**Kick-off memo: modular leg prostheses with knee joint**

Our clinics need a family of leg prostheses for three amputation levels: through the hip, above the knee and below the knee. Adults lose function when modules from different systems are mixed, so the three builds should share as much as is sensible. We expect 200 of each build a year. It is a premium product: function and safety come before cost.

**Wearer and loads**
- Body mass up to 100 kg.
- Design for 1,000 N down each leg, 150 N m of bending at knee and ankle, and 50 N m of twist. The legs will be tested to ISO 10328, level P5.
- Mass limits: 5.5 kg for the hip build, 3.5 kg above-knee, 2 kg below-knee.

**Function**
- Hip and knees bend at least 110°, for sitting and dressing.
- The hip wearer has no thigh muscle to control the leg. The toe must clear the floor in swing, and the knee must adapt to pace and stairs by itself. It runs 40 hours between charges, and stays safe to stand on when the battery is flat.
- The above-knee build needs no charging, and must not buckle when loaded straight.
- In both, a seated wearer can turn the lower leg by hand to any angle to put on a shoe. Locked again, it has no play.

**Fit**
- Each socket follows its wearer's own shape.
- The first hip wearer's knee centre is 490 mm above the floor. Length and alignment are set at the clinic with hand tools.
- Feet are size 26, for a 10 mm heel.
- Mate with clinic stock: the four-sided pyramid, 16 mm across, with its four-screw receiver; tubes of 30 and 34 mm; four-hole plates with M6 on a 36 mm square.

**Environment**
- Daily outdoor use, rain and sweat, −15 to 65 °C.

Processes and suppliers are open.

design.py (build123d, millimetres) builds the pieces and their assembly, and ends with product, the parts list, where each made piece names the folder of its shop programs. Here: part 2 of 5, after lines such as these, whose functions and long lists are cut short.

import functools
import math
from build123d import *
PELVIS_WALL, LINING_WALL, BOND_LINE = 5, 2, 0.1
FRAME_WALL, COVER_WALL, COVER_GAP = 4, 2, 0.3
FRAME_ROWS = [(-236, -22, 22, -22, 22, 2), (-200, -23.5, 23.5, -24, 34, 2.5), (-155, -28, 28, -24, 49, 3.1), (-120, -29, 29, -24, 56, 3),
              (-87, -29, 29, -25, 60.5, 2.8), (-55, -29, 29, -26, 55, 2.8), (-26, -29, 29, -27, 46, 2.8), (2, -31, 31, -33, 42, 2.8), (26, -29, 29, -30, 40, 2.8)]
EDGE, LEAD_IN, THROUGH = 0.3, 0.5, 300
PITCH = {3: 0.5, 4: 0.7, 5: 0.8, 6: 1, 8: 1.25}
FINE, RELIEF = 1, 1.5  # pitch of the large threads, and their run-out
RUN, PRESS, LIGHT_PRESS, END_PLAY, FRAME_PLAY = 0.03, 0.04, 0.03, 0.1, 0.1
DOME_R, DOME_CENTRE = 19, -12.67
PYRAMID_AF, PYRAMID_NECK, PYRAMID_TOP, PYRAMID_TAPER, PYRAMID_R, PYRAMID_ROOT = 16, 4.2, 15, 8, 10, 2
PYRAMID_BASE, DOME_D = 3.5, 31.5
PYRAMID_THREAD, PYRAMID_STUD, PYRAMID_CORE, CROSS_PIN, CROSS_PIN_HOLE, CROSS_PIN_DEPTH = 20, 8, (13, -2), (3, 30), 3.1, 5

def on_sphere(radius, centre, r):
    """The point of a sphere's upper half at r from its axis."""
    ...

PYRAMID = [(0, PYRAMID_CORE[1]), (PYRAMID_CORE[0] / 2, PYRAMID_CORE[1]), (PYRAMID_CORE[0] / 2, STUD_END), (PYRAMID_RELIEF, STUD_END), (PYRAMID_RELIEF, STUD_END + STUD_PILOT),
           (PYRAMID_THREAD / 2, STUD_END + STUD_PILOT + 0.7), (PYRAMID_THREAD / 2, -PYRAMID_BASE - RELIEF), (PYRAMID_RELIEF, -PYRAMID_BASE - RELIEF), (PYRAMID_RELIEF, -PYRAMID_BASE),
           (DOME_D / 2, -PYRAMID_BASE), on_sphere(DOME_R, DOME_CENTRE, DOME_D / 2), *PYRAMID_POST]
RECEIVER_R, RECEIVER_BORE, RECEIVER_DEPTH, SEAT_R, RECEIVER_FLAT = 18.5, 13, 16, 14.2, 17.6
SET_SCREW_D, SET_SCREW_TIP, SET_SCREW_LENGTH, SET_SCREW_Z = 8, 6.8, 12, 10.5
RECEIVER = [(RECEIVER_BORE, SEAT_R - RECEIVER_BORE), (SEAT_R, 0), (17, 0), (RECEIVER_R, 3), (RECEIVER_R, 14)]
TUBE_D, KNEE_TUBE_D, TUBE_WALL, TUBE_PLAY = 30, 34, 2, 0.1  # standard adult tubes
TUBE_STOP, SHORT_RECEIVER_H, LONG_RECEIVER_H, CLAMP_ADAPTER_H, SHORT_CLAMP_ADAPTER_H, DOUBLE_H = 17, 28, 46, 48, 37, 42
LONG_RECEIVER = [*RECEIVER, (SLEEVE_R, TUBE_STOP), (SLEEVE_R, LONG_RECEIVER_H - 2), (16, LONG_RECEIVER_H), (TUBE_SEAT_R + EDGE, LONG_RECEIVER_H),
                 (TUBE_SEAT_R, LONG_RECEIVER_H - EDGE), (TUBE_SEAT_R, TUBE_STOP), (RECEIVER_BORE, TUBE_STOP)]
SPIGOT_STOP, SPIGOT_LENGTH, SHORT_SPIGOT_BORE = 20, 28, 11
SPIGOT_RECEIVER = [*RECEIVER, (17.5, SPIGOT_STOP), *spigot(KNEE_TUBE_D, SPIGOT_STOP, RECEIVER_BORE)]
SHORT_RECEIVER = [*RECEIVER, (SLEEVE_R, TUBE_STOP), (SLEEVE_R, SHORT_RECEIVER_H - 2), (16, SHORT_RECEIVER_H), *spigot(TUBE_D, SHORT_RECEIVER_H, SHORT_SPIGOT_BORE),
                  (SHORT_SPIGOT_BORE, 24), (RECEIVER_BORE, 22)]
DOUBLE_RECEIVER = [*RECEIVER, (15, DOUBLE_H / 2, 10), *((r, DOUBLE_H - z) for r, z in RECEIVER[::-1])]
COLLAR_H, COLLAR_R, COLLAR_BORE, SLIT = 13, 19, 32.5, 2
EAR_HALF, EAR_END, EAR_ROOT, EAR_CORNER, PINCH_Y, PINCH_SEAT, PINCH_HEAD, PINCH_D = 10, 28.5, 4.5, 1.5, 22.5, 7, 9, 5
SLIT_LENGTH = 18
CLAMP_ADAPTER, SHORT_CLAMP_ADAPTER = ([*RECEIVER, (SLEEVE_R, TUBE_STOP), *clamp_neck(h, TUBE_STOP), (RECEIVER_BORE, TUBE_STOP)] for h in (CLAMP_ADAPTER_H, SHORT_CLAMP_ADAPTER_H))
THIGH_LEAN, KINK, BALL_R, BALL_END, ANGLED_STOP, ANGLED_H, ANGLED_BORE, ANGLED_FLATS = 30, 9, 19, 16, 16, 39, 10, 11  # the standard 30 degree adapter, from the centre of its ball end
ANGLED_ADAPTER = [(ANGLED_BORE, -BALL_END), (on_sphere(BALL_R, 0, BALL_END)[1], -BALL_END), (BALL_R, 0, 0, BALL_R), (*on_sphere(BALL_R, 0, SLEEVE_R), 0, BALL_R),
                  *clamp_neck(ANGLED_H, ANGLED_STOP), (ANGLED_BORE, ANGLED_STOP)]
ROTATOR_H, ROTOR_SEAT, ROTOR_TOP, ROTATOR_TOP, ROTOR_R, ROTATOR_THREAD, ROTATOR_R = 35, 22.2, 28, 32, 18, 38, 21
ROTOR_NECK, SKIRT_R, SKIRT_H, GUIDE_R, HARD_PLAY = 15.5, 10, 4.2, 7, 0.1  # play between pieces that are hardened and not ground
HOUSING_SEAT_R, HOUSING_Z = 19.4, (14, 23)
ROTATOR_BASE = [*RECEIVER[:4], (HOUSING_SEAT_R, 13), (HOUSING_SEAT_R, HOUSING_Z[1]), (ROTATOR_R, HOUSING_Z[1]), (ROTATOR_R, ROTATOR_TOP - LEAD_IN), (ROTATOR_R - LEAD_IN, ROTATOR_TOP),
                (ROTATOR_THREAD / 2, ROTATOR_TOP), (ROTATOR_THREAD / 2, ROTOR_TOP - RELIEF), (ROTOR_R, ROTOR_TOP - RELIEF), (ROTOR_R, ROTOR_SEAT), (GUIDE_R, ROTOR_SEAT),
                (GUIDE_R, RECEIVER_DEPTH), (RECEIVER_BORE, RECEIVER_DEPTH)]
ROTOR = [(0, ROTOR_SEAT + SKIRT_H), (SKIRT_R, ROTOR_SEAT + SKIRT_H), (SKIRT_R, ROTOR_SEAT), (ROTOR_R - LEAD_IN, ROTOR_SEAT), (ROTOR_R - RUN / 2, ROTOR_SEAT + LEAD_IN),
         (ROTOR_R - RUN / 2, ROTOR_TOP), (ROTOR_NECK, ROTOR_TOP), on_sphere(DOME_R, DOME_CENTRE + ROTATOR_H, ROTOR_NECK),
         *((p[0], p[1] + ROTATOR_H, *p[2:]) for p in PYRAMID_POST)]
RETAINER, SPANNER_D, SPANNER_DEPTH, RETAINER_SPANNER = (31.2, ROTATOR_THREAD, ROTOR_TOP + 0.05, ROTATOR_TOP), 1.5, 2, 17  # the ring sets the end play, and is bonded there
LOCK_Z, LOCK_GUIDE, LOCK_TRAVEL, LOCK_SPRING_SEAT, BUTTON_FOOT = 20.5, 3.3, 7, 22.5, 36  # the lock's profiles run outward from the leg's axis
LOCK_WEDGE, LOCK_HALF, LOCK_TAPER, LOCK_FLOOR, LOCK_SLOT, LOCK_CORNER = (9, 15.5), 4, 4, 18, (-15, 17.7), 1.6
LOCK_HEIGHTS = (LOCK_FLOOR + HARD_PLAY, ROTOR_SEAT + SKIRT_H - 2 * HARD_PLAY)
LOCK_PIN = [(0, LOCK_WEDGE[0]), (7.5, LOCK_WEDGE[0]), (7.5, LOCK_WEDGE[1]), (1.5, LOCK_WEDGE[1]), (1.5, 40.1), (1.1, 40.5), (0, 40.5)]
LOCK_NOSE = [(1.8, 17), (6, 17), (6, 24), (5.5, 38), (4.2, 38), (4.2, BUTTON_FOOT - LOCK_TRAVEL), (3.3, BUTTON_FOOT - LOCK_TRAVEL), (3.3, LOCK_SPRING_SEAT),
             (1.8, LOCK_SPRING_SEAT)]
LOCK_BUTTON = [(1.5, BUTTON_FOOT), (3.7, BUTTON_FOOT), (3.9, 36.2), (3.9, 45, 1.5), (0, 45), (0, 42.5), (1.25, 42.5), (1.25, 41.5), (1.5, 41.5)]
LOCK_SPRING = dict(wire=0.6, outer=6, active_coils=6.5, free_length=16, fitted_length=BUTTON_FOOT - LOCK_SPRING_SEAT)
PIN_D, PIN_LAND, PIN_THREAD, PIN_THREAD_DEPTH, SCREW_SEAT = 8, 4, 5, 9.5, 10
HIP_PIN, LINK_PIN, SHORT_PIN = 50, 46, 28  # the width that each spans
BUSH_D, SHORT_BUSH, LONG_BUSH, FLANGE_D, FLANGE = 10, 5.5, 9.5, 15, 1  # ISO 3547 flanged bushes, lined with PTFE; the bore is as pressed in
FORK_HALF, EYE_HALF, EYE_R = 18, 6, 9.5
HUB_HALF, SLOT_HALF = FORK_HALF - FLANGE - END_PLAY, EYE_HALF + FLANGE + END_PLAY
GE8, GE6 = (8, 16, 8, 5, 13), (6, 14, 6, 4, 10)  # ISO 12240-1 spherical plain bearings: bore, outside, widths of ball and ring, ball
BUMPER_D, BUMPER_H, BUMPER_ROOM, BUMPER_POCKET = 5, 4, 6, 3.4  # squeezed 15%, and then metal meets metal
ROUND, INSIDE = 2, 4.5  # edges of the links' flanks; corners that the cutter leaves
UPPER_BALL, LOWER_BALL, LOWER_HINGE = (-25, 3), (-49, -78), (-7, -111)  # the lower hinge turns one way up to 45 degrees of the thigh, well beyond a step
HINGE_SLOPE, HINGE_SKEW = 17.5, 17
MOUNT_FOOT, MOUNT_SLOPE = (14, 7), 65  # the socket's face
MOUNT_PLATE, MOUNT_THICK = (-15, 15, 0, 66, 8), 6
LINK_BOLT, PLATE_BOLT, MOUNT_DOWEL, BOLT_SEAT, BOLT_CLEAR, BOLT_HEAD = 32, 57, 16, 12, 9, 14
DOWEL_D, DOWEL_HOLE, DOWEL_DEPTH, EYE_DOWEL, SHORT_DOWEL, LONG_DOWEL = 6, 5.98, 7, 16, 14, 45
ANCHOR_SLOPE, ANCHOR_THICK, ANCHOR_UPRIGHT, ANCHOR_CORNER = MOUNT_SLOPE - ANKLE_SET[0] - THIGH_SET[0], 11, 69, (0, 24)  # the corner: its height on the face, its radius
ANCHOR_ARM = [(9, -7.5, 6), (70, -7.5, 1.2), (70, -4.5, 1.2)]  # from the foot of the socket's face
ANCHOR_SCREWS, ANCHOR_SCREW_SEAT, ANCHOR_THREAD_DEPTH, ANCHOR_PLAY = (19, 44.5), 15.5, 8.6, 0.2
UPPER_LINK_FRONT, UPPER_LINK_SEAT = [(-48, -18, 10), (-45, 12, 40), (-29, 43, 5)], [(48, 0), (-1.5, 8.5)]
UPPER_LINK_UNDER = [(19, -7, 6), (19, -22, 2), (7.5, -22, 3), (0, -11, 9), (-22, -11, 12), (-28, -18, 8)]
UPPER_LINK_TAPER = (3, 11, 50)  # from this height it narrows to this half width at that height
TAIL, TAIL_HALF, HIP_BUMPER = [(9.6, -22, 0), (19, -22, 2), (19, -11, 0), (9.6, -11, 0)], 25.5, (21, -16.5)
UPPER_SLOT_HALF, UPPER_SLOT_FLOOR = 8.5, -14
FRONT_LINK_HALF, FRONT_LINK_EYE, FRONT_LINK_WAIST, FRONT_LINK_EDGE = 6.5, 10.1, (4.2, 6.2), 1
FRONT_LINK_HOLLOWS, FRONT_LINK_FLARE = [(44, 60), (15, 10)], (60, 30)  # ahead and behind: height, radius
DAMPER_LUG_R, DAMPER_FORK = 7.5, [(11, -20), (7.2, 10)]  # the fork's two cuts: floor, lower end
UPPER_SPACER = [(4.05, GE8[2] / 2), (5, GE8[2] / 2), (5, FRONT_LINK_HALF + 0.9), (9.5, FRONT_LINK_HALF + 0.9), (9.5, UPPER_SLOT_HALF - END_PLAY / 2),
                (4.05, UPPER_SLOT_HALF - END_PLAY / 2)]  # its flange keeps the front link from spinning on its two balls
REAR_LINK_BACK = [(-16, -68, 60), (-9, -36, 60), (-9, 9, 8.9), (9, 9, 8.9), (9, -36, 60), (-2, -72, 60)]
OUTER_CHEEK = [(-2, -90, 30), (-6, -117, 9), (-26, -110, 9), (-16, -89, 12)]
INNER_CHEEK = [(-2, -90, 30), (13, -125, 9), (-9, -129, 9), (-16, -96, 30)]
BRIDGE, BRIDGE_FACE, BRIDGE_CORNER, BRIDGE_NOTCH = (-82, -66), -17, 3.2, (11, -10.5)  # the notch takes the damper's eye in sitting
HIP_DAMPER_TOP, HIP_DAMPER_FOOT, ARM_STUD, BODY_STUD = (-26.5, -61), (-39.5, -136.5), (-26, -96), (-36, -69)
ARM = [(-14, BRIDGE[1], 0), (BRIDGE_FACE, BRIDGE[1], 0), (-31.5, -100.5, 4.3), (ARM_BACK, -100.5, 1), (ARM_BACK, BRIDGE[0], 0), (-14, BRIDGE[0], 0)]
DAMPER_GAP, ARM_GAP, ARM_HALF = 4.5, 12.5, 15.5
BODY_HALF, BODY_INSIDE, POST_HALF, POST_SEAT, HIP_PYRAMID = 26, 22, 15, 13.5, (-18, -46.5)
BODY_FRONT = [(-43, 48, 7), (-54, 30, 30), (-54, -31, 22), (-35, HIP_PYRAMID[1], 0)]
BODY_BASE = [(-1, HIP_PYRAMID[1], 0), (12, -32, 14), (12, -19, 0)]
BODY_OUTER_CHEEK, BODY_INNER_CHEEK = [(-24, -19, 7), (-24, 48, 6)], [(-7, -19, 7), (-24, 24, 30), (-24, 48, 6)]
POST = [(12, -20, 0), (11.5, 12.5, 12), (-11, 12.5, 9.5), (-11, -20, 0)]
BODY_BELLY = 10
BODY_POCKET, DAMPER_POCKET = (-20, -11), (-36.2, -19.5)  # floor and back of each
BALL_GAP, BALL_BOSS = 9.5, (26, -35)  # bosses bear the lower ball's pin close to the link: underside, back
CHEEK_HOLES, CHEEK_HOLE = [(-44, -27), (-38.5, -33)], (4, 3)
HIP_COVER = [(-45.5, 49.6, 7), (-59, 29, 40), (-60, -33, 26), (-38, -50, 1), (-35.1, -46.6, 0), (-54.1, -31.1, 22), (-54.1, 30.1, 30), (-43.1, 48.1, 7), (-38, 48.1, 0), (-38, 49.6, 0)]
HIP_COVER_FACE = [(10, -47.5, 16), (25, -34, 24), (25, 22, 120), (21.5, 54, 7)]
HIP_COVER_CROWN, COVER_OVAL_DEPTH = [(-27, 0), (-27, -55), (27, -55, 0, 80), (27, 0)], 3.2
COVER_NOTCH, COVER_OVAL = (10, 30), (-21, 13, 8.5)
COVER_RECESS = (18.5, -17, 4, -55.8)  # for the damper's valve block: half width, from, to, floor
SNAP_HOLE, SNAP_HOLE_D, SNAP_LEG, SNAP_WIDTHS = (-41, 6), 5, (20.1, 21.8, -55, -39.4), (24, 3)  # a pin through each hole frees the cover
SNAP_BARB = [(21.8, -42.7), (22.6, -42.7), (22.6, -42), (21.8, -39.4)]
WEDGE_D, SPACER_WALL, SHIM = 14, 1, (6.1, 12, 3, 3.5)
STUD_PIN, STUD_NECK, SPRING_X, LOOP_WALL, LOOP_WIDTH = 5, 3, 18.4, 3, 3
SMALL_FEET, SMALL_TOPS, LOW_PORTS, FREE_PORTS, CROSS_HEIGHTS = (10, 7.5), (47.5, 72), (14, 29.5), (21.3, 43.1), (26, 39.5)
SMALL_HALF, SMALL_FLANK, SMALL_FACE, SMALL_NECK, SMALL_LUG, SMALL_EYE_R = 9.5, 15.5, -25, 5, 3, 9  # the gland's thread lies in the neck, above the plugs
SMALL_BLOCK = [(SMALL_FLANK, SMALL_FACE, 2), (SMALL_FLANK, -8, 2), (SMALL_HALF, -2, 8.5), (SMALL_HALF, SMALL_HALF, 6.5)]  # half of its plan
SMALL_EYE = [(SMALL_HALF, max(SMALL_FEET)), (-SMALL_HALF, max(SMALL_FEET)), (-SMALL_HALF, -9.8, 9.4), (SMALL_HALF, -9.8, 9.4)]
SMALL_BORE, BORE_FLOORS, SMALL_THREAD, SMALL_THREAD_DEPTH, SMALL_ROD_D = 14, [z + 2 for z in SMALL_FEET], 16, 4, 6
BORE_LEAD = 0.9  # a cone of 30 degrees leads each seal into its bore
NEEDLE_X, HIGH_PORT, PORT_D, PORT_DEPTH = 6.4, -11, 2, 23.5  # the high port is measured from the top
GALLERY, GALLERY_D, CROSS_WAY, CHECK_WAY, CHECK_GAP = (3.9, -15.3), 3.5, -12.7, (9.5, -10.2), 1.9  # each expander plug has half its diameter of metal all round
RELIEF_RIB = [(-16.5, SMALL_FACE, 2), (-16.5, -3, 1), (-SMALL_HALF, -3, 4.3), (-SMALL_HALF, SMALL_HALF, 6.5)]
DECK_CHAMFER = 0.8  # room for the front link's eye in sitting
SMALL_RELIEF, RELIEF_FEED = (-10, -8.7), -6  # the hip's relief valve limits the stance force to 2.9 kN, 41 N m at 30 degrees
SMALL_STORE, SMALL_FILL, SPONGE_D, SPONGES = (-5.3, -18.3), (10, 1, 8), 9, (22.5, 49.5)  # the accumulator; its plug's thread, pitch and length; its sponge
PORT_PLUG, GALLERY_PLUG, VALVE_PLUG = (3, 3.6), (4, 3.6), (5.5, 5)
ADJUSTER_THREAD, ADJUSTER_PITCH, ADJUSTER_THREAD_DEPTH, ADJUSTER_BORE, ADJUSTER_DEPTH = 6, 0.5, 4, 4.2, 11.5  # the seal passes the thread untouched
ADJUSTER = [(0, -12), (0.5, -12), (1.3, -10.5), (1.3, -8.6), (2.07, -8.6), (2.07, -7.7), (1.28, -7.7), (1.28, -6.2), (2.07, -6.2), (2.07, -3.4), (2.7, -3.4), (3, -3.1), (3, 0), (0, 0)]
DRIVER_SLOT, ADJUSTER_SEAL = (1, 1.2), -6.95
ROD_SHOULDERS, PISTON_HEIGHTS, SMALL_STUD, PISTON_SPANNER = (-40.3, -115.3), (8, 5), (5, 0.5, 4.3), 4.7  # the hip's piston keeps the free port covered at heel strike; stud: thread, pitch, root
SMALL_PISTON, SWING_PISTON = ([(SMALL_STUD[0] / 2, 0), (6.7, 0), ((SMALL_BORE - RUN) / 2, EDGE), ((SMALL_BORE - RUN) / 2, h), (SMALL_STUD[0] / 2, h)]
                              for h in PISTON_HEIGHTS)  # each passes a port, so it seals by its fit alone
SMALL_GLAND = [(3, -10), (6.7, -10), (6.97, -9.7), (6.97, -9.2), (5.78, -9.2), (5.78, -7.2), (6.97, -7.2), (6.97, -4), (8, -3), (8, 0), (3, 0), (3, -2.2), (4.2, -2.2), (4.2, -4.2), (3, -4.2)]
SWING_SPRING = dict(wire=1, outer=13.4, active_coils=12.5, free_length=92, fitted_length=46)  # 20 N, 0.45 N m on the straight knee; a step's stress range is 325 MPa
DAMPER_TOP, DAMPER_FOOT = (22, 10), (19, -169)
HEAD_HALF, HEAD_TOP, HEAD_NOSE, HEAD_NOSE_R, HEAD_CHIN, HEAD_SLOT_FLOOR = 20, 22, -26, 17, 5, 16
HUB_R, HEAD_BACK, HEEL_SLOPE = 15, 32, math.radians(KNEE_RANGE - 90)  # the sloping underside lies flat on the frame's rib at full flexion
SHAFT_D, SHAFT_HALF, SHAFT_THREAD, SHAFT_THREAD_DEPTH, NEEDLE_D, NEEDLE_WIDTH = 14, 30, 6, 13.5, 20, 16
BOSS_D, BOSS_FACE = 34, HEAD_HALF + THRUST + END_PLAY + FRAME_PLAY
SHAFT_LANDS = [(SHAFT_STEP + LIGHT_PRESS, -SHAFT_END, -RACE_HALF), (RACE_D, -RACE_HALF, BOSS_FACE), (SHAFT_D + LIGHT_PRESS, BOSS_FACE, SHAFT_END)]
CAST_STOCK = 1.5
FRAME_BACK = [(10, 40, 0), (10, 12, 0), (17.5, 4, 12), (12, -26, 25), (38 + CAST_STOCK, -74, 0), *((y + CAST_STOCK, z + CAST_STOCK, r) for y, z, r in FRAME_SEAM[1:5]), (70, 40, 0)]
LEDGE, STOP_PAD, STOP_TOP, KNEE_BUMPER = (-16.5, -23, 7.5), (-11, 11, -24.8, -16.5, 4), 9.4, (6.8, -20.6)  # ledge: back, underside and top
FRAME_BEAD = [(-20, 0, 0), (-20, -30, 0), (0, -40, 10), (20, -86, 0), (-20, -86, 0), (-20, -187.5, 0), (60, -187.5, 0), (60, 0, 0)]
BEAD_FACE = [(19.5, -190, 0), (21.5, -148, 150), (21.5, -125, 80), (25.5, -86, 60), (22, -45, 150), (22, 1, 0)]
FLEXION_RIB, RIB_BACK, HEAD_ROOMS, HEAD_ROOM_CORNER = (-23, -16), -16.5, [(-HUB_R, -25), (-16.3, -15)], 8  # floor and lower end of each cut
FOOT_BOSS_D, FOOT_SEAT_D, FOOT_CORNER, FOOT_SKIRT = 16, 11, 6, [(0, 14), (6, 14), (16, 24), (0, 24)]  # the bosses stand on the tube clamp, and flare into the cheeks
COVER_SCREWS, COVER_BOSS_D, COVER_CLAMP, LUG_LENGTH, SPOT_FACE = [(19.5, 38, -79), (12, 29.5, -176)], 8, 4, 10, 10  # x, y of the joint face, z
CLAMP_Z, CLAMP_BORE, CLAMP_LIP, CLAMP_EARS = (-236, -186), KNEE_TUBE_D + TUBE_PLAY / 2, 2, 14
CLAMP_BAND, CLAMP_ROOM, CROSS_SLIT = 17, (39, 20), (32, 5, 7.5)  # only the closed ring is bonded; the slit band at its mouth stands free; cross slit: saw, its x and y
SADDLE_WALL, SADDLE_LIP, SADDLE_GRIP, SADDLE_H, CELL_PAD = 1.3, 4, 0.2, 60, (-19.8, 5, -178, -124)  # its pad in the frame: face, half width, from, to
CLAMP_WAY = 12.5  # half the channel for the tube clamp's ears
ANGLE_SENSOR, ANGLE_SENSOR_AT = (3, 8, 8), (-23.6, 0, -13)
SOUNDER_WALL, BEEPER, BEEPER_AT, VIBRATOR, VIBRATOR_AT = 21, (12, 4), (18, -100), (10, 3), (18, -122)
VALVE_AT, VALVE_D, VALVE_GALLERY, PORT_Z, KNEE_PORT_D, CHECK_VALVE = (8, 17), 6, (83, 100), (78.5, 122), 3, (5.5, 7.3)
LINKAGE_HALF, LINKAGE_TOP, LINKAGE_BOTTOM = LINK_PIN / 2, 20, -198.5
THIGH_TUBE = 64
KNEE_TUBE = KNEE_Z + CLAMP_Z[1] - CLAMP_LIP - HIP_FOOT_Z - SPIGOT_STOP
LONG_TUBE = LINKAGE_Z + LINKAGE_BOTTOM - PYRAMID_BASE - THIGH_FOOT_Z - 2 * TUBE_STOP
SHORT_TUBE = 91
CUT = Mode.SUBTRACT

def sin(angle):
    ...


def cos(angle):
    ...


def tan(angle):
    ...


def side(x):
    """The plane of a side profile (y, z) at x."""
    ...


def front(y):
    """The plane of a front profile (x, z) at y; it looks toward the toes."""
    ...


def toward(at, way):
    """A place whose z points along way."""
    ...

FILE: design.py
def outline(corners):
    """A face through corners (u, v) or (u, v, radius); a fourth number is the radius of an anticlockwise arc that leads there."""
    points, runs = [Vector(*c[:2]) for c in corners], []
    for k, (corner, p) in enumerate(zip(corners, points)):
        radius = corner[2] if len(corner) > 2 else 0
        back, on = (points[k - 1] - p).normalized(), (points[(k + 1) % len(points)] - p).normalized()
        half = back.get_angle(on) / 2
        runs.append([p + back * (radius / tan(half)), p + (back + on).normalized() * (radius / sin(half) - radius), p + on * (radius / tan(half))] if radius else [p])
    edges = []
    for run, following, corner in zip(runs, runs[1:] + runs[:1], corners[1:] + corners[:1]):
        chord = following[0] - run[-1]
        if len(run) == 3:
            edges.append(Edge.make_three_point_arc(*run))
        if len(corner) == 4:
            rise = corner[3] - math.sqrt(corner[3] ** 2 - chord.length ** 2 / 4)
            edges.append(Edge.make_three_point_arc(run[-1], run[-1] + chord / 2 + Vector(chord.Y, -chord.X).normalized() * rise, following[0]))
        elif chord.length > 1e-6:
            edges.append(Edge.make_line(run[-1], following[0]))
    return Face(Wire(edges))


def belt(circles):
    """A face bounded by tangents round circles (u, v, radius), anticlockwise; a negative radius is a hollow."""
    lines = []
    for (u0, v0, r0), (u1, v1, r1) in zip(circles, circles[1:] + circles[:1]):
        normal = math.degrees(math.atan2(v1 - v0, u1 - u0) - math.acos((r0 - r1) / math.hypot(u1 - u0, v1 - v0)))
        lines.append((Vector(u0 + r0 * cos(normal), v0 + r0 * sin(normal)), Vector(u1 + r1 * cos(normal), v1 + r1 * sin(normal)), normal))
    edges = []
    for k, (u, v, r) in enumerate(circles):
        before, after = lines[k - 1], lines[k]
        middle = before[2] + ((after[2] - before[2]) % 360 - 360 * (r < 0)) / 2
        edges += [Edge.make_three_point_arc(before[1], (u + r * cos(middle), v + r * sin(middle)), after[0]), Edge.make_line(*after[:2])]
    return Face(Wire(edges))


def across(face, x0, x1=None, mode=Mode.ADD):
    """Extrudes a side profile from x0 to x1, or x0 to each side."""
    x0, x1 = sorted((x0, -x0 if x1 is None else x1))
    extrude(side(x0) * face, x1 - x0, dir=(1, 0, 0), mode=mode)


def lengthwise(face, y0, y1, mode=CUT):
    """Extrudes a front profile from y0 to y1."""
    extrude(front(y0) * face, y1 - y0, dir=(0, 1, 0), mode=mode)


def upright(face, z0, z1, mode=Mode.ADD):
    """Extrudes a plan from z0 to z1."""
    extrude(Plane.XY.offset(z0) * face, z1 - z0, dir=(0, 0, 1), mode=mode)


def oblong(u0, u1, v0, v1, radius=0):
    return outline([(u0, v0, radius), (u1, v0, radius), (u1, v1, radius), (u0, v1, radius)])


def turned(profile, at=Location(), mode=Mode.ADD):
    """Revolves a profile about the z of a place."""
    revolve(at * (Plane.XZ * outline(profile)), Axis(at), mode=mode)


def boss(at, way, d, length, mode=Mode.ADD):
    with Locations(toward(at, way)):
        Cylinder(d / 2, length, align=(Align.CENTER, Align.CENTER, Align.MIN), mode=mode)


def hole(at, way, d, depth):
    boss(at, way, d, depth, CUT)


def cross_hole(centre, d):
    """A hole through from side to side at (y, z)."""
    hole((-THROUGH, *centre), (1, 0, 0), d, 2 * THROUGH)


def tapped(at, way, d, depth, pitch=None):
    """A blind thread, with its core hole two pitches deeper."""
    pitch = pitch or PITCH[d]
    hole(at, way, d, depth)
    hole(at, way, d - pitch, depth + 2 * pitch)


def ring_profile(bore, d, z0, z1, edge=EDGE):
    """A ring with its outer edges broken."""
    return [(bore / 2, z0), (d / 2 - edge, z0), (d / 2, z0 + edge), (d / 2, z1 - edge), (d / 2 - edge, z1), (bore / 2, z1)]


def ring(bore, d, z0, z1):
    with BuildPart() as piece:
        turned([(bore / 2, z0), (d / 2, z0), (d / 2, z1), (bore / 2, z1)])
    return piece.part


def flank_edges(piece):
    """The outlines of a piece's two outermost side faces."""
    groups = piece.faces().filter_by(Plane.YZ).group_by(Axis.X)
    return [edge for face in groups[0] + groups[-1] for edge in face.outer_wire().edges()]


def section(y0, z0, y1, z1, x0, x1, full0, full1, mid):
    """Points round a section that spans (y0, z0) to (y1, z1) and is widest at the share mid of that way."""
    points = []
    for angle in range(45, 405, 15):
        full, reach = (full1, 1 - mid) if sin(angle) > 0 else (full0, mid)
        radius = (abs(cos(angle)) ** full + abs(sin(angle)) ** full) ** (-1 / full)
        share = mid + reach * radius * sin(angle)
        points.append(Vector((x0 + x1 + (x1 - x0) * radius * cos(angle)) / 2, y0 + (y1 - y0) * share, z0 + (z1 - z0) * share))
    return points


def even(rows, count):
    """Rows at even steps, on curves that pass through the given ones and never overshoot them."""
    steps = [max(math.dist(a[:2], b[:2]), math.dist(a[2:4], b[2:4]), abs(a[4] - b[4]), abs(a[5] - b[5])) for a, b in zip(rows, rows[1:])]
    rates = [[(v - u) / h for u, v in zip(a, b)] for a, b, h in zip(rows, rows[1:], steps)]
    slopes = [rates[0], *([2 * p * q / (p + q) if p * q > 0 else 0 for p, q in zip(a, b)] for a, b in zip(rates, rates[1:])), rates[-1]]
    out = []
    for i in range(count):
        s, k = i * sum(steps) / (count - 1), 0
        while k < len(steps) - 1 and s > steps[k]:
            s, k = s - steps[k], k + 1
        t, h = s / steps[k], steps[k]
        out.append([(1 + 2 * t) * (1 - t) ** 2 * a + t * (1 - t) ** 2 * h * p + t * t * (3 - 2 * t) * b + t * t * (t - 1) * h * q
                    for a, b, p, q in zip(rows[k], rows[k + 1], slopes[k], slopes[k + 1])])
    return out


def body(rows, wall=0.0, count=22):
    """A smooth solid through rows; with wall (a size, or a function of z), what lies that far inside it, open at the last row."""
    rows = [r if len(r) == 9 else (r[3], r[0], r[4], r[0], r[1], r[2], r[5], r[5], 0.5) for r in rows]
    grid = [section(*r) for r in even(rows, count)]
    if wall:
        depth = wall if callable(wall) else lambda z: wall
        inner = [[p - (row[(j + 1) % len(row)] - row[j - 1]).cross(grid[min(i + 1, count - 1)][j] - grid[max(i - 1, 0)][j]).normalized() * depth(p.Z)
                  for j, p in enumerate(row)] for i, row in enumerate(grid)]
        for i in (0, -1):
            a, b, c = grid[i][::8]
            normal = (b - a).cross(c - a).normalized()
            inner[i] = [p + normal * (depth(a.Z) - (p - a).dot(normal)) for p in inner[i]]
        grid = inner
    return Solid.make_loft([Wire([Edge.make_spline(row, periodic=True, parameters=list(range(len(row) + 1)))]) for row in grid])


# ======================================================================== pyramids, receivers, tubes
def aligned(forward, inward):
    """How a receiver lies on its dome when its set screws lean it."""
    return Pos(0, 0, DOME_CENTRE) * Rot(forward, inward, 0) * Pos(0, 0, -DOME_CENTRE)


def set_screw_places(lean=(0, 0)):
    """The outer ends of a receiver's four set screws, each run in until its tip meets its face of the pyramid."""
    tip = Vector(PYRAMID_AF / 2 - (PYRAMID_TOP - SET_SCREW_Z) * tan(PYRAMID_TAPER), 0, SET_SCREW_Z)
    places = []
    for turn in range(0, 360, 90):
        square_on = Rot(0, 0, turn) * toward(tip, (cos(PYRAMID_TAPER), 0, -sin(PYRAMID_TAPER)))
        face, leaning = Axis(square_on), Axis(aligned(*lean) * square_on)
        slant = face.direction.get_angle(leaning.direction)
        gap = (leaning.position - face.position).dot(face.direction) - SET_SCREW_TIP / 2 * sin(slant)
        places.append(square_on * Pos(0, 0, SET_SCREW_LENGTH - gap / cos(slant)))
    return places


def set_screw_holes(rim=Location()):
    for place in set_screw_places():
        axis = Axis(rim * place)
        hole(axis.position + axis.direction * 3, -axis.direction, SET_SCREW_D, SET_SCREW_LENGTH)


def receiver_flats(rim=Location(), height=SPIGOT_STOP):
    """The four flats between a receiver's set screws."""
    for turn in range(45, 360, 90):
        extrude(rim * Rot(0, 0, turn) * (side(RECEIVER_FLAT) * oblong(-RECEIVER_R, RECEIVER_R, -1, height)), RECEIVER_R, mode=CUT)


def pyramid_faces(z=0):
    neck = PYRAMID_AF / 2 - (PYRAMID_TOP - PYRAMID_NECK) * tan(PYRAMID_TAPER)
    shoulder = PYRAMID_NECK - (DOME_R - neck) * tan(PYRAMID_TAPER)
    for s in (1, -1):
        flank = outline([(s * neck, z + PYRAMID_NECK, PYRAMID_ROOT), (s * DOME_R, z + shoulder), (s * DOME_R, z + PYRAMID_TOP), (s * PYRAMID_AF / 2, z + PYRAMID_TOP)])
        across(flank, DOME_R, mode=CUT)
        lengthwise(flank, -DOME_R, DOME_R)


def pyramid_seat(rim):
    """The thread and the cross pin's hole for a pyramid."""
    face = Axis(rim * Pos(0, 0, -PYRAMID_BASE))
    hole(face.position, -face.direction, PYRAMID_THREAD, PYRAMID_STUD)
    hole(face.position, -face.direction, PYRAMID_THREAD - FINE, PYRAMID_STUD + RELIEF)
    cross_hole(tuple(face.position - face.direction * CROSS_PIN_DEPTH)[1:], CROSS_PIN_HOLE)


def revolved(profile):
    with BuildPart() as piece:
        turned(profile)
    return piece.part


def slit(z0, z1):
    upright(oblong(-SLIT / 2, SLIT / 2, 0, THROUGH), z0, z1, CUT)


def spanner_holes(radius, z, d=SPANNER_D, way=-1):
    for s in (1, -1):
        hole((0, s * radius, z), (0, 0, way), d, SPANNER_DEPTH)


def make_pyramid():
    with BuildPart() as piece:
        turned(PYRAMID)
        pyramid_faces()
        cross_hole((0, -PYRAMID_BASE - CROSS_PIN_DEPTH), CROSS_PIN_HOLE)
    return piece.part


def receiver(profile, *rims):
    with BuildPart() as piece:
        turned(profile)
        for rim in (Location(), *rims):
            set_screw_holes(rim)
            receiver_flats(rim)
    return piece.part


FLIP = Rot(0, 180, 0)
DOUBLE_RIM = Pos(0, 0, DOUBLE_H) * FLIP
ANGLED_RIM = Rot(-THIGH_LEAN, 0, 0) * Pos(0, 0, -KINK)
HEAD_RIM, LINKAGE_RIM, PLATE_RIM = (Pos(0, 0, z + PYRAMID_BASE) for z in (HEAD_TOP, LINKAGE_TOP, 0))
BODY_RIM, FRAME_RIM = (Pos(0, y, z - PYRAMID_BASE) * FLIP for y, z in (HIP_PYRAMID, (0, LINKAGE_BOTTOM)))


def make_spigot_receiver():
    return receiver(SPIGOT_RECEIVER)


def make_long_receiver():
    return receiver(LONG_RECEIVER)


def make_short_receiver():
    return receiver(SHORT_RECEIVER)


def make_double_receiver():
    return receiver(DOUBLE_RECEIVER, DOUBLE_RIM)


def slit_receiver(profile, height):
    with BuildPart() as piece:
        turned(profile)
        set_screw_holes()
        receiver_flats()
        slit(height - SLIT_LENGTH, height)
    return piece.part


def make_clamp_adapter():
    return slit_receiver(CLAMP_ADAPTER, CLAMP_ADAPTER_H)


def make_short_clamp_adapter():
    return slit_receiver(SHORT_CLAMP_ADAPTER, SHORT_CLAMP_ADAPTER_H)


def make_angled_adapter():
    with BuildPart() as piece:
        turned(ANGLED_ADAPTER)
        turned([(0, -BALL_R), (BALL_R, -BALL_R), (BALL_R, 0), *RECEIVER[1::-1], (RECEIVER_BORE, RECEIVER_DEPTH), (0, RECEIVER_DEPTH)], ANGLED_RIM, CUT)
        set_screw_holes(ANGLED_RIM)
        receiver_flats(ANGLED_RIM, ANGLED_FLATS)
        slit(ANGLED_H - SLIT_LENGTH, ANGLED_H)
    return piece.part


def eared_ring():
    """The plan of a clamp: a ring with two ears for the pinch screw."""
    with BuildSketch() as plan:
        Circle(COLLAR_R)
        add(oblong(-EAR_HALF, EAR_HALF, 0, EAR_END, EAR_CORNER))
        fillet([v for v in plan.vertices() if abs(abs(v.X) - EAR_HALF) < 0.01 and v.Y < COLLAR_R], EAR_ROOT)
    return plan.sketch.face()


def pinch_holes(z):
    hole((PINCH_SEAT, PINCH_Y, z), (1, 0, 0), PINCH_HEAD, COLLAR_R)
    hole((0, PINCH_Y, z), (1, 0, 0), PINCH_D + 0.5, COLLAR_R)
    hole((0, PINCH_Y, z), (-1, 0, 0), PINCH_D, COLLAR_R)


def make_clamp_collar():
    with BuildPart() as piece:
        upright(eared_ring(), 0, COLLAR_H)
        hole((0, 0, 0), (0, 0, 1), COLLAR_BORE, COLLAR_H)
        slit(0, COLLAR_H)
        pinch_holes(COLLAR_H / 2)
    return piece.part


def make_thigh_tube():
    return ring(TUBE_D - 2 * TUBE_WALL, TUBE_D, 0, THIGH_TUBE)


def make_knee_tube():
    return ring(KNEE_TUBE_D - 2 * TUBE_WALL, KNEE_TUBE_D, 0, KNEE_TUBE)


def make_long_tube():
    return ring(TUBE_D - 2 * TUBE_WALL, TUBE_D, 0, LONG_TUBE)


def make_short_tube():
    return ring(TUBE_D - 2 * TUBE_WALL, TUBE_D, 0, SHORT_TUBE)


# ======================================================================== rotation adapter
def lock_wedge(x0, x1, corner=0):
    """The plan of the lock's wedge and of its slots."""
    half = lambda x: LOCK_HALF + (LOCK_WEDGE[1] - x) * tan(LOCK_TAPER)
    return outline([(x0, -half(x0), corner), (x1, -half(x1), corner), (x1, half(x1), corner), (x0, half(x0), corner)])


def make_rotator_base():
    """The slot runs across the floor, so that the pin can be laid in from above."""
    with BuildPart() as piece:
        turned(ROTATOR_BASE)
        set_screw_holes()
        upright(lock_wedge(*LOCK_SLOT, LOCK_CORNER), LOCK_FLOOR, ROTOR_SEAT, CUT)
        hole((0, 0, LOCK_Z), (1, 0, 0), LOCK_GUIDE, ROTATOR_R)
    return piece.part


def make_rotator_top():
    """The lock pin's head sits in the notch of the skirt; pressed inward, it lets the skirt pass over its neck."""
    with BuildPart() as piece:
        turned(ROTOR)
        pyramid_faces(ROTATOR_H)
        upright(lock_wedge(0, ROTATOR_R), ROTOR_SEAT, ROTOR_SEAT + SKIRT_H, CUT)
    return piece.part


def make_rotator_ring():
    with BuildPart() as piece:
        turned(ring_profile(*RETAINER))
        spanner_holes(RETAINER_SPANNER, ROTATOR_TOP)
    return piece.part


def make_lock_pin():
    with BuildPart() as piece:
        turned(LOCK_PIN)
        extrude(Rot(0, -90, 0) * Pos(0, 0, LOCK_HEIGHTS[0] - LOCK_Z) * lock_wedge(0, LOCK_PIN[-1][1]), LOCK_HEIGHTS[1] - LOCK_HEIGHTS[0], dir=(-1, 0, 0), mode=Mode.INTERSECT)
    return piece.part


def make_lock_housing():
    """A band round the base, with the nose that guides the button and stops the pin."""
    with BuildPart() as piece:
        boss((0, 0, HOUSING_Z[0]), (0, 0, 1), 2 * ROTATOR_R, HOUSING_Z[1] - HOUSING_Z[0])
        turned(LOCK_NOSE, toward((0, 0, LOCK_Z), (1, 0, 0)))
        hole((0, 0, LOCK_Z), (1, 0, 0), 2 * LOCK_NOSE[0][0], LOCK_SPRING_SEAT)
        hole((0, 0, 0), (0, 0, 1), 2 * (HOUSING_SEAT_R + BOND_LINE), ROTATOR_TOP)
        hole((0, 0, HOUSING_Z[1]), (0, 0, 1), 2 * (ROTATOR_R + BOND_LINE), ROTATOR_TOP)
    return piece.part


def make_lock_button():
    return revolved(LOCK_BUTTON)


def coil(spring):
    return ring(spring["outer"] - 2 * spring["wire"], spring["outer"], 0, spring["fitted_length"])


def make_lock_spring():
    return coil(LOCK_SPRING)


# ======================================================================== pivots
def pin_lands(span):
    """Diameter and ends of a pin's running length and of its pressed land; it is a little longer than what it spans."""
    end = (span + END_PLAY) / 2
    return [(PIN_D - RUN, -end, end - PIN_LAND), (PIN_D + LIGHT_PRESS, end - PIN_LAND, end)]


def pin_profile(lands, thread=PIN_THREAD, depth=PIN_THREAD_DEPTH):
    """A pin about its middle, tapped at both ends."""
    (low, _), *steps, (high, end) = [(d / 2, z) for d, *span in lands for z in span]
    core = (thread - PITCH[thread]) / 2
    half = lambda r: [(r, end - LEAD_IN), (r - EDGE, end), (thread / 2, end), (thread / 2, end - depth), (core, end - depth), (core, end - depth - 2), (0, end - depth - 2)]
    return [(x, -z) for x, z in half(low)[::-1]] + steps + half(high)


def make_hip_pin():
    return revolved(pin_profile(pin_lands(HIP_PIN)))


def make_link_pin():
    return revolved(pin_profile(pin_lands(LINK_PIN)))


def make_short_pin():
    return revolved(pin_profile(pin_lands(SHORT_PIN)))


def make_knee_shaft():
    return revolved(pin_profile(SHAFT_LANDS, SHAFT_THREAD, SHAFT_THREAD_DEPTH))


def pin_hole(centre, span):
    """A pin's bore, counterbored on both sides for its end screws."""
    cross_hole(centre, PIN_D)
    for s in (1, -1):
        hole((s * span / 2, *centre), (s, 0, 0), SCREW_SEAT, THROUGH)


def spacer_profile(bearing, gap):
    """A sleeve from a bearing's ball to the cheek at gap from its middle."""
    return ring_profile(bearing[0] + 0.1, bearing[0] + 2 * SPACER_WALL, bearing[2] / 2, gap - END_PLAY / 2, 0.2)


def make_upper_spacer():
    return revolved(UPPER_SPACER)


def make_lower_spacer():
    return revolved(spacer_profile(GE8, BALL_GAP))


def make_damper_spacer():
    return revolved(spacer_profile(GE6, DAMPER_GAP))


def make_foot_spacer():
    return revolved(spacer_profile(GE6, FORK_HALF))


def make_bumper():
    return revolved([(0, 0), (BUMPER_D / 2, 0), (BUMPER_D / 2, BUMPER_H), (0, BUMPER_H)])


# ======================================================================== hip
HINGE_AXIS = Vector(-1, -tan(HINGE_SKEW), tan(HINGE_SLOPE)).normalized()  # toward its outer end
HINGE_ENTRY = HINGE_AXIS.cross(Vector(1, 0, 0)).normalized()  # the rear link slides onto the body's post from here
MOUNT = Plane(origin=(0, *MOUNT_FOOT), x_dir=(1, 0, 0), z_dir=(0, -sin(MOUNT_SLOPE), -cos(MOUNT_SLOPE)))  # y runs up the socket's face


def on_mount(up, out):
    return MOUNT.from_local_coords((0, up, out))


def both_sides(half):
    """A front profile from its right half."""
    return half + [(-p[0], *p[1:]) for p in half[::-1]]


def make_hip_plate():
    with BuildPart() as piece:
        upright(oblong(*MOUNT_PLATE), 0, MOUNT_THICK)
        for y, d in ((LINK_BOLT, BOLT_CLEAR), (PLATE_BOLT, BOLT_CLEAR), (MOUNT_DOWEL, DOWEL_D)):
            hole((0, y, 0), (0, 0, 1), d, MOUNT_THICK)
    return piece.part


ANCHOR_FRAME = Pos(0, *MOUNT_FOOT) * Rot(ANCHOR_SLOPE - MOUNT_SLOPE, 0, 0)  # its arm lies level
ANCHOR_FACE = Plane(ANCHOR_FRAME.inverse() * MOUNT.location)


def in_anchor(up, depth):
    return ANCHOR_FACE.from_local_coords((0, up, -depth))


ANCHOR_BACK = [(ANCHOR_CORNER[0], ANCHOR_THICK, ANCHOR_CORNER[1]), (ANCHOR_UPRIGHT - ANCHOR_THICK / tan(ANCHOR_SLOPE), ANCHOR_THICK, 0), (ANCHOR_UPRIGHT, 0, 0)]
ANCHOR_PLATE = [(0, 0, 0), *ANCHOR_ARM, *((*tuple(in_anchor(up, depth))[1:], corner) for up, depth, corner in ANCHOR_BACK)]


def make_anchor_plate():
    with BuildPart() as piece:
        across(outline(ANCHOR_PLATE), MOUNT_PLATE[1])
        for up in (LINK_BOLT, PLATE_BOLT):
            hole(in_anchor(up, ANCHOR_THICK), ANCHOR_FACE.z_dir, 8, ANCHOR_THICK)
        for up in ANCHOR_SCREWS:
            tapped(in_anchor(up, ANCHOR_THICK), ANCHOR_FACE.z_dir, 4, ANCHOR_THREAD_DEPTH)
    return piece.part


def make_hip_upper_link():
    low, half, high = UPPER_LINK_TAPER
    with BuildPart() as piece:
        across(outline([*UPPER_LINK_FRONT, *((*tuple(on_mount(up, MOUNT_THICK))[1:], corner) for up, corner in UPPER_LINK_SEAT), *UPPER_LINK_UNDER]), HUB_HALF)
        lengthwise(oblong(-UPPER_SLOT_HALF, UPPER_SLOT_HALF, -THROUGH, THROUGH), -THROUGH, UPPER_SLOT_FLOOR)
        for s in (1, -1):
            across(outline(TAIL), s * HUB_HALF, s * TAIL_HALF)
            lengthwise(outline([(s * FORK_HALF, low), (s * FORK_HALF, high), (s * half, high)]), -THROUGH, THROUGH)
            hole((s * HIP_BUMPER[0], TAIL[0][0], HIP_BUMPER[1]), (0, 1, 0), BUMPER_ROOM, BUMPER_POCKET)
        cross_hole((0, 0), BUSH_D)
        pin_hole(UPPER_BALL, SHORT_PIN)
        hole(on_mount(LINK_BOLT, 0), MOUNT.z_dir, BOLT_CLEAR, BOLT_SEAT)
        hole(on_mount(LINK_BOLT, BOLT_SEAT), MOUNT.z_dir, BOLT_HEAD, THROUGH)
        hole(on_mount(MOUNT_DOWEL, MOUNT_THICK), MOUNT.z_dir, DOWEL_D, DOWEL_DEPTH)
    return piece.part


def make_hip_rear_link():
    hinge = Vector(0, *LOWER_HINGE)
    with BuildPart() as piece:
        across(outline(REAR_LINK_BACK + INNER_CHEEK), FORK_HALF)
        lengthwise(oblong(-FORK_HALF, FORK_HALF, BRIDGE[1], THROUGH, BRIDGE_CORNER), -THROUGH, THROUGH)
        lengthwise(oblong(-FORK_HALF, FORK_HALF, -THROUGH, BRIDGE[0], BRIDGE_CORNER), -THROUGH, THROUGH)
        across(outline(REAR_LINK_BACK + INNER_CHEEK), FORK_HALF, HIP_PIN / 2)
        across(outline(REAR_LINK_BACK + OUTER_CHEEK), -FORK_HALF, -HIP_PIN / 2)
        fillet(flank_edges(piece), ROUND)
        across(outline(ARM), ARM_HALF)
        for half, floor in ((ARM_GAP, BRIDGE_FACE), BRIDGE_NOTCH):
            lengthwise(oblong(-half, half, -THROUGH, 0), -THROUGH, floor)
        cross_hole((0, 0), PIN_D)
        cross_hole(ARM_STUD, STUD_PIN)
        for way in (HINGE_AXIS, -HINGE_AXIS):
            hole(hinge, way, PIN_D, HIP_PIN)
            hole(hinge + way * (HIP_PIN / 2), way, SCREW_SEAT, HIP_PIN)
    return piece.part


FRONT_LINK = Vector(*UPPER_BALL) - Vector(*LOWER_BALL)
DAMPER_LUG = tuple((Vector(*HIP_DAMPER_TOP) - Vector(*LOWER_BALL)).rotate(Axis.Z, FRONT_LINK.get_angle(Vector(0, 1))))[:2]


def make_hip_front_link():
    ahead = [(-FRONT_LINK_WAIST[0] - r, z, -r) for z, r in FRONT_LINK_HOLLOWS]
    z, r = FRONT_LINK_FLARE
    with BuildPart() as piece:
        across(belt([(0, 0, FRONT_LINK_EYE), (*DAMPER_LUG, DAMPER_LUG_R), (FRONT_LINK_WAIST[1] + r, z, -r), (0, FRONT_LINK.length, FRONT_LINK_EYE), *ahead]), FRONT_LINK_HALF)
        fillet(flank_edges(piece), FRONT_LINK_EDGE)
        for floor, end in DAMPER_FORK:
            lengthwise(oblong(-DAMPER_GAP, DAMPER_GAP, end, z, BRIDGE_CORNER), floor, THROUGH)
        for eye in (0, FRONT_LINK.length):
            cross_hole((0, eye), GE8[1] - LIGHT_PRESS)
        cross_hole(DAMPER_LUG, DOWEL_HOLE)
    return piece.part


def in_body(point):
    """A point of the hip, measured from the lower hinge."""
    return point[0] - LOWER_HINGE[0], point[1] - LOWER_HINGE[1]

def make_hip_body():
    seat = FLANGE_D / 2 + LEAD_IN
    with BuildPart() as piece:
        across(outline(BODY_FRONT + BODY_BASE + BODY_INNER_CHEEK), -POST_HALF, BODY_HALF)
        across(outline(BODY_FRONT + BODY_BASE + BODY_OUTER_CHEEK), -POST_HALF, -BODY_HALF)
        across(outline(POST), POST_HALF)
        lengthwise(oblong(-BODY_HALF, BODY_HALF, HIP_PYRAMID[1], THROUGH, BODY_BELLY), -THROUGH, THROUGH, Mode.INTERSECT)
        lengthwise(oblong(-BODY_INSIDE, BODY_INSIDE, BODY_POCKET[0], BALL_BOSS[0], INSIDE + 1), -THROUGH, BODY_POCKET[1])
        lengthwise(oblong(-BODY_INSIDE, BODY_INSIDE, POST[1][1] + 1, THROUGH, INSIDE + 1), BALL_BOSS[1], THROUGH)
        lengthwise(oblong(-BALL_GAP, BALL_GAP, 0, THROUGH), -THROUGH, BALL_BOSS[1])
        lengthwise(oblong(-DAMPER_GAP, DAMPER_GAP, DAMPER_POCKET[0], 0, BRIDGE_CORNER), -THROUGH, DAMPER_POCKET[1])
        for way in (HINGE_AXIS, -HINGE_AXIS):
            hole((0, 0, 0), way, BUSH_D, POST_SEAT)
            extrude(Plane(way * POST_SEAT, HINGE_ENTRY, way) * oblong(-seat, 3 * seat, -seat, seat, seat - 0.1), BODY_HALF, dir=way, mode=CUT)
        pin_hole(in_body(LOWER_BALL), HIP_PIN)
        cross_hole(in_body(HIP_DAMPER_FOOT), DOWEL_HOLE)
        cross_hole(in_body(BODY_STUD), STUD_PIN)
        cross_hole(SNAP_HOLE, SNAP_HOLE_D)
        for at in CHEEK_HOLES:
            hole((-BODY_HALF, *at), (1, 0, 0), *CHEEK_HOLE)
        pyramid_seat(BODY_RIM)
    return piece.part


def make_hip_cover():
    nose = min(p[0] for p in HIP_COVER)
    with BuildPart() as piece:
        across(outline(HIP_COVER), THROUGH)
        lengthwise(outline(both_sides(HIP_COVER_FACE)), -THROUGH, 0, Mode.INTERSECT)
        upright(outline(HIP_COVER_CROWN), -THROUGH, THROUGH, Mode.INTERSECT)
        lengthwise(oblong(-COVER_NOTCH[0], COVER_NOTCH[0], COVER_NOTCH[1], THROUGH, INSIDE), -THROUGH, 0)
        lengthwise(oblong(-COVER_RECESS[0], COVER_RECESS[0], *COVER_RECESS[1:3], ROUND), COVER_RECESS[3], 0)
        with BuildSketch(front(nose)):
            with Locations((0, COVER_OVAL[0])):
                Ellipse(*COVER_OVAL[1:])
        extrude(amount=-COVER_OVAL_DEPTH, mode=CUT)
        for s in (1, -1):
            leg, barb = oblong(*sorted(s * x for x in SNAP_LEG[:2]), *SNAP_LEG[2:]), outline([(s * x, y) for x, y in SNAP_BARB])
            for plan, width in zip((leg, barb), SNAP_WIDTHS):
                upright(plan, SNAP_HOLE[1] - width / 2, SNAP_HOLE[1] + width / 2)
    return piece.part


def make_wedge_washer():
    """Square to the sloping hinge on one side, flat against the rear link's cheek on the other."""
    lean = math.degrees(math.acos(-HINGE_AXIS.X))
    middle = FORK_HALF / cos(lean) - POST_SEAT - FLANGE - END_PLAY
    with BuildPart() as piece:
        boss((0, 0, 0), (0, 0, 1), WEDGE_D, 2 * middle)
        hole((0, 0, 0), (0, 0, 1), PIN_D + 0.1, 2 * middle)
        split(bisect_by=Plane(origin=(0, 0, middle), z_dir=(sin(lean), 0, cos(lean))), keep=Keep.BOTTOM)
    return piece.part


def stud_profile(neck):
    """A pressed pin with a neck for a spring loop, that far from its root."""
    r, half = (STUD_PIN + LIGHT_PRESS) / 2, LOOP_WIDTH / 2 + 0.15
    return [(0, 0), (r - EDGE, 0), (r, EDGE), (r, neck - half - LEAD_IN), (r - 0.2, neck - half), (STUD_NECK / 2, neck - half), (STUD_NECK / 2, neck + half),
            (r - 0.1, neck + half), (r - 0.1, neck + half + 0.6), (0, neck + half + 0.6)]


def make_arm_stud():
    return revolved(stud_profile(SPRING_X - ARM_GAP))


def make_body_stud():
    return revolved(stud_profile(BODY_HALF - SPRING_X))


def make_hip_spring():
    length = math.dist(ARM_STUD, BODY_STUD)
    with BuildPart() as piece:
        with BuildSketch(side(0)):
            with Locations((0, length / 2)):
                SlotCenterToCenter(length, STUD_NECK + 2 * LOOP_WALL, rotation=90)
                SlotCenterToCenter(length, STUD_NECK, rotation=90, mode=CUT)
        extrude(amount=LOOP_WIDTH / 2, both=True)
    return piece.part


# ======================================================================== small hydraulic units
def needle_places(k):
    """For the lower chamber, the free part of the swing, and the upper chamber."""
    return [(NEEDLE_X, SMALL_FACE, LOW_PORTS[k]), (GALLERY[0], SMALL_FACE, FREE_PORTS[k]), (NEEDLE_X, SMALL_FACE, SMALL_TOPS[k] + HIGH_PORT)]


def led_bore(mouth, way, d, depth):
    """A bore that ends in a cone, down to the next millimetre."""
    turned([(0, 0), (d / 2, 0), (d / 2, depth), (d / 2 - LEAD_IN, depth + BORE_LEAD), (0, depth + BORE_LEAD)], toward(mouth, way), CUT)


def needle_cylinder(k, plan):
    """Oil leaves each chamber past its own needle and comes back freely through a check valve, so the two directions are set apart.
    The third needle frees the start of the swing, until the piston covers its port. A closed-cell sponge on the low-pressure side takes up the rod's volume."""
    top, deck, low = SMALL_TOPS[k], SMALL_TOPS[k] - SMALL_NECK, LOW_PORTS[k]
    down, cross = (0, 0, -1), (SMALL_FLANK, CROSS_WAY, CROSS_HEIGHTS[k])
    with BuildPart() as piece:
        upright(outline(plan), SMALL_FEET[k], deck)
        boss((0, 0, top), down, 2 * SMALL_HALF, SMALL_NECK)
        across(outline(SMALL_EYE), SMALL_LUG)
        cross_hole((0, 0), GE6[1] - LIGHT_PRESS)
        hole((0, 0, top), down, SMALL_BORE, top - BORE_FLOORS[k])
        hole((0, 0, top), down, SMALL_THREAD, SMALL_THREAD_DEPTH)
        led_bore((0, 0, top), down, SMALL_THREAD - FINE, SMALL_THREAD_DEPTH + RELIEF)
        hole((*CHECK_WAY, deck), down, CHECK_VALVE[0], deck - low + PORT_D / 2)
        for mouth, way, depth in (((*GALLERY, deck), down, deck - low - PORT_D / 4), (cross, (-1, 0, 0), SMALL_FLANK - SMALL_RELIEF[0] + PORT_D)):
            hole(mouth, way, GALLERY_D, depth)
            hole(mouth, way, *GALLERY_PLUG)
        hole((*SMALL_STORE, deck), down, SMALL_FILL[0] - SMALL_FILL[1], deck - BORE_FLOORS[k])
        hole((*SMALL_STORE, deck), down, SMALL_FILL[0], SMALL_FILL[2] + RELIEF)
        for mouth in needle_places(k):
            hole(mouth, (0, 1, 0), ADJUSTER_THREAD, ADJUSTER_THREAD_DEPTH)
            hole(mouth, (0, 1, 0), ADJUSTER_THREAD - ADJUSTER_PITCH, ADJUSTER_THREAD_DEPTH + 1.6 * ADJUSTER_PITCH)
            hole(mouth, (0, 1, 0), ADJUSTER_BORE, ADJUSTER_DEPTH)
            hole(mouth, (0, 1, 0), PORT_D, PORT_DEPTH)
    return piece.part


RELIEF_MOUTH, FEED_MOUTH = (*SMALL_RELIEF, SMALL_TOPS[0] - SMALL_NECK), (RELIEF_RIB[0][0], RELIEF_FEED, SMALL_TOPS[0] + HIGH_PORT)


def make_small_cylinder():
    """In stance the rod is pulled out; a relief valve leads from its chamber to the cross way."""
    with BuildPart() as piece:
        add(needle_cylinder(0, SMALL_BLOCK + RELIEF_RIB[::-1]))
        across(outline([(SMALL_FACE, RELIEF_MOUTH[2] - DECK_CHAMFER), (SMALL_FACE + DECK_CHAMFER, RELIEF_MOUTH[2]), (SMALL_FACE, RELIEF_MOUTH[2])]), THROUGH, mode=CUT)
        hole(RELIEF_MOUTH, (0, 0, -1), CHECK_VALVE[0], RELIEF_MOUTH[2] - CROSS_HEIGHTS[0] + PORT_D)
        hole(FEED_MOUTH, (1, 0, 0), PORT_D, -FEED_MOUTH[0])
        hole(FEED_MOUTH, (1, 0, 0), *PORT_PLUG)
    return piece.part


def make_swing_cylinder():
    return needle_cylinder(1, both_sides(SMALL_BLOCK))


def eye_flats(half, top=THROUGH):
    for s in (1, -1):
        across(oblong(-THROUGH, THROUGH, -EYE_R - 1, top), s * half, s * THROUGH, CUT)


def small_rod_profile(k):
    r, stud, root, shoulder = (SMALL_ROD_D - RUN) / 2, SMALL_STUD[0] / 2, SMALL_STUD[2] / 2, ROD_SHOULDERS[k]
    end = shoulder - PISTON_HEIGHTS[k]
    return [(0, end), (stud - 0.4, end), (stud, end + 0.4), (stud, shoulder - 1), (root, shoulder - 1), (root, shoulder), (r - 0.1, shoulder), (r, shoulder + 0.8),
            (r, -on_sphere(SMALL_EYE_R, 0, r)[1]), (SMALL_EYE_R, 0, 0, SMALL_EYE_R), (*on_sphere(SMALL_EYE_R, 0, 2), 0, SMALL_EYE_R), (0, on_sphere(SMALL_EYE_R, 0, 2)[1])]


def eyed_rod(k):
    with BuildPart() as piece:
        turned(small_rod_profile(k))
        eye_flats(SMALL_LUG)
        cross_hole((0, 0), GE6[1] - LIGHT_PRESS)
    return piece.part


def make_small_rod():
    return eyed_rod(0)


def make_swing_rod():
    return eyed_rod(1)


def make_swing_spring():
    return coil(SWING_SPRING)


def plain_piston(profile):
    with BuildPart() as piece:
        turned(profile)
        spanner_holes(PISTON_SPANNER, 0, way=1)
    return piece.part


def make_small_piston():
    return plain_piston(SMALL_PISTON)


def make_swing_piston():
    return plain_piston(SWING_PISTON)


def make_small_gland():
    with BuildPart() as piece:
        turned(SMALL_GLAND)
        across(oblong(-DRIVER_SLOT[0], DRIVER_SLOT[0], -DRIVER_SLOT[1], 0), THROUGH, mode=CUT)
    return piece.part


def make_adjuster():
    with BuildPart() as piece:
        turned(ADJUSTER)
        across(oblong(-DRIVER_SLOT[0] / 2, DRIVER_SLOT[0] / 2, -DRIVER_SLOT[1], 0), THROUGH, mode=CUT)
    return piece.part


# ======================================================================== microprocessor knee
@functools.cache
def frame_body(wall=0.0):
    return body(FRAME_ROWS, wall)


def cover_screw_places():
    return [Vector(s * x, y, z) for x, y, z in COVER_SCREWS for s in (1, -1)]


FOOT_FACE, BAND_TOP, PINCH_Z = SLOT_HALF + FRAME_PLAY, CLAMP_Z[0] + CLAMP_ROOM[1], CLAMP_Z[0] + CLAMP_EARS / 2


@functools.cache
def frame_form():
    """The frame as cast, before it is hollowed, and the room that its core leaves."""
    (y, z), r = DAMPER_FOOT, FOOT_BOSS_D / 2
    with BuildPart() as form:
        add(frame_body())
        for s in (1, -1):
            turned([(0, 0), (BOSS_D / 2 + 1, 0), (BOSS_D / 2, SHAFT_HALF + CAST_STOCK), (0, SHAFT_HALF + CAST_STOCK)], toward((0, 0, 0), (s, 0, 0)))
    with BuildPart() as beads:
        across(outline(FRAME_BEAD), THROUGH)
        lengthwise(outline(both_sides(BEAD_FACE)), -THROUGH, THROUGH)
    with BuildPart() as room:
        add(frame_body(FRAME_WALL))
        add(beads.part, mode=CUT)
        upright(oblong(-THROUGH, THROUGH, -THROUGH, THROUGH), -THROUGH, CLAMP_Z[1] - CAST_STOCK, CUT)
        across(outline(FRAME_BACK), THROUGH)
        boss((0, 0, CLAMP_Z[1] - CAST_STOCK), (0, 0, -1), 2 * (COLLAR_R - CAST_STOCK), THROUGH / 3)
        across(oblong(0, THROUGH / 3, -THROUGH, BAND_TOP - CAST_STOCK), CLAMP_WAY - CAST_STOCK)
        across(oblong(-THROUGH, *LEDGE), THROUGH, mode=CUT)
        upright(oblong(*STOP_PAD), LEDGE[2], STOP_TOP + CAST_STOCK, CUT)
        across(oblong(RIB_BACK, CAST_STOCK - HUB_R, *FLEXION_RIB), HEAD_HALF - 2, mode=CUT)
        for s in (1, -1):
            hole((s * (BOSS_FACE - CAST_STOCK), 0, 0), (s, 0, 0), BOSS_D, SHAFT_HALF)
            across(outline([(y - r, CLAMP_Z[1] - CAST_STOCK), (y + r, CLAMP_Z[1] - CAST_STOCK), (y + r, z + r, r - 0.1), (y - r, z + r, r - 0.1)]),
                   s * (FOOT_FACE - CAST_STOCK), s * THROUGH, CUT)
            turned(FOOT_SKIRT, toward((0, y, z), (s, 0, 0)), CUT)
        for p in cover_screw_places():
            hole(p + (0, CAST_STOCK, 0), (0, -1, 0), COVER_BOSS_D, LUG_LENGTH + CAST_STOCK)
            across(oblong(p.Y - LUG_LENGTH, p.Y - LEAD_IN, p.Z - 3, p.Z + 3), p.X, math.copysign(THROUGH, p.X), CUT)
        for (d, _), at in ((BEEPER, BEEPER_AT), (VIBRATOR, VIBRATOR_AT)):
            hole((SOUNDER_WALL, *at), (1, 0, 0), d + 2, SHAFT_HALF)
        across(oblong(-THROUGH, CELL_PAD[0] + CAST_STOCK, *CELL_PAD[2:]), CELL_PAD[1], mode=CUT)
        with Locations(Vector(ANGLE_SENSOR_AT) + (2, 0, -2)):
            Box(ANGLE_SENSOR[0] + 4, ANGLE_SENSOR[1] + 2, ANGLE_SENSOR[2] + 4)
    return form.part, room.part
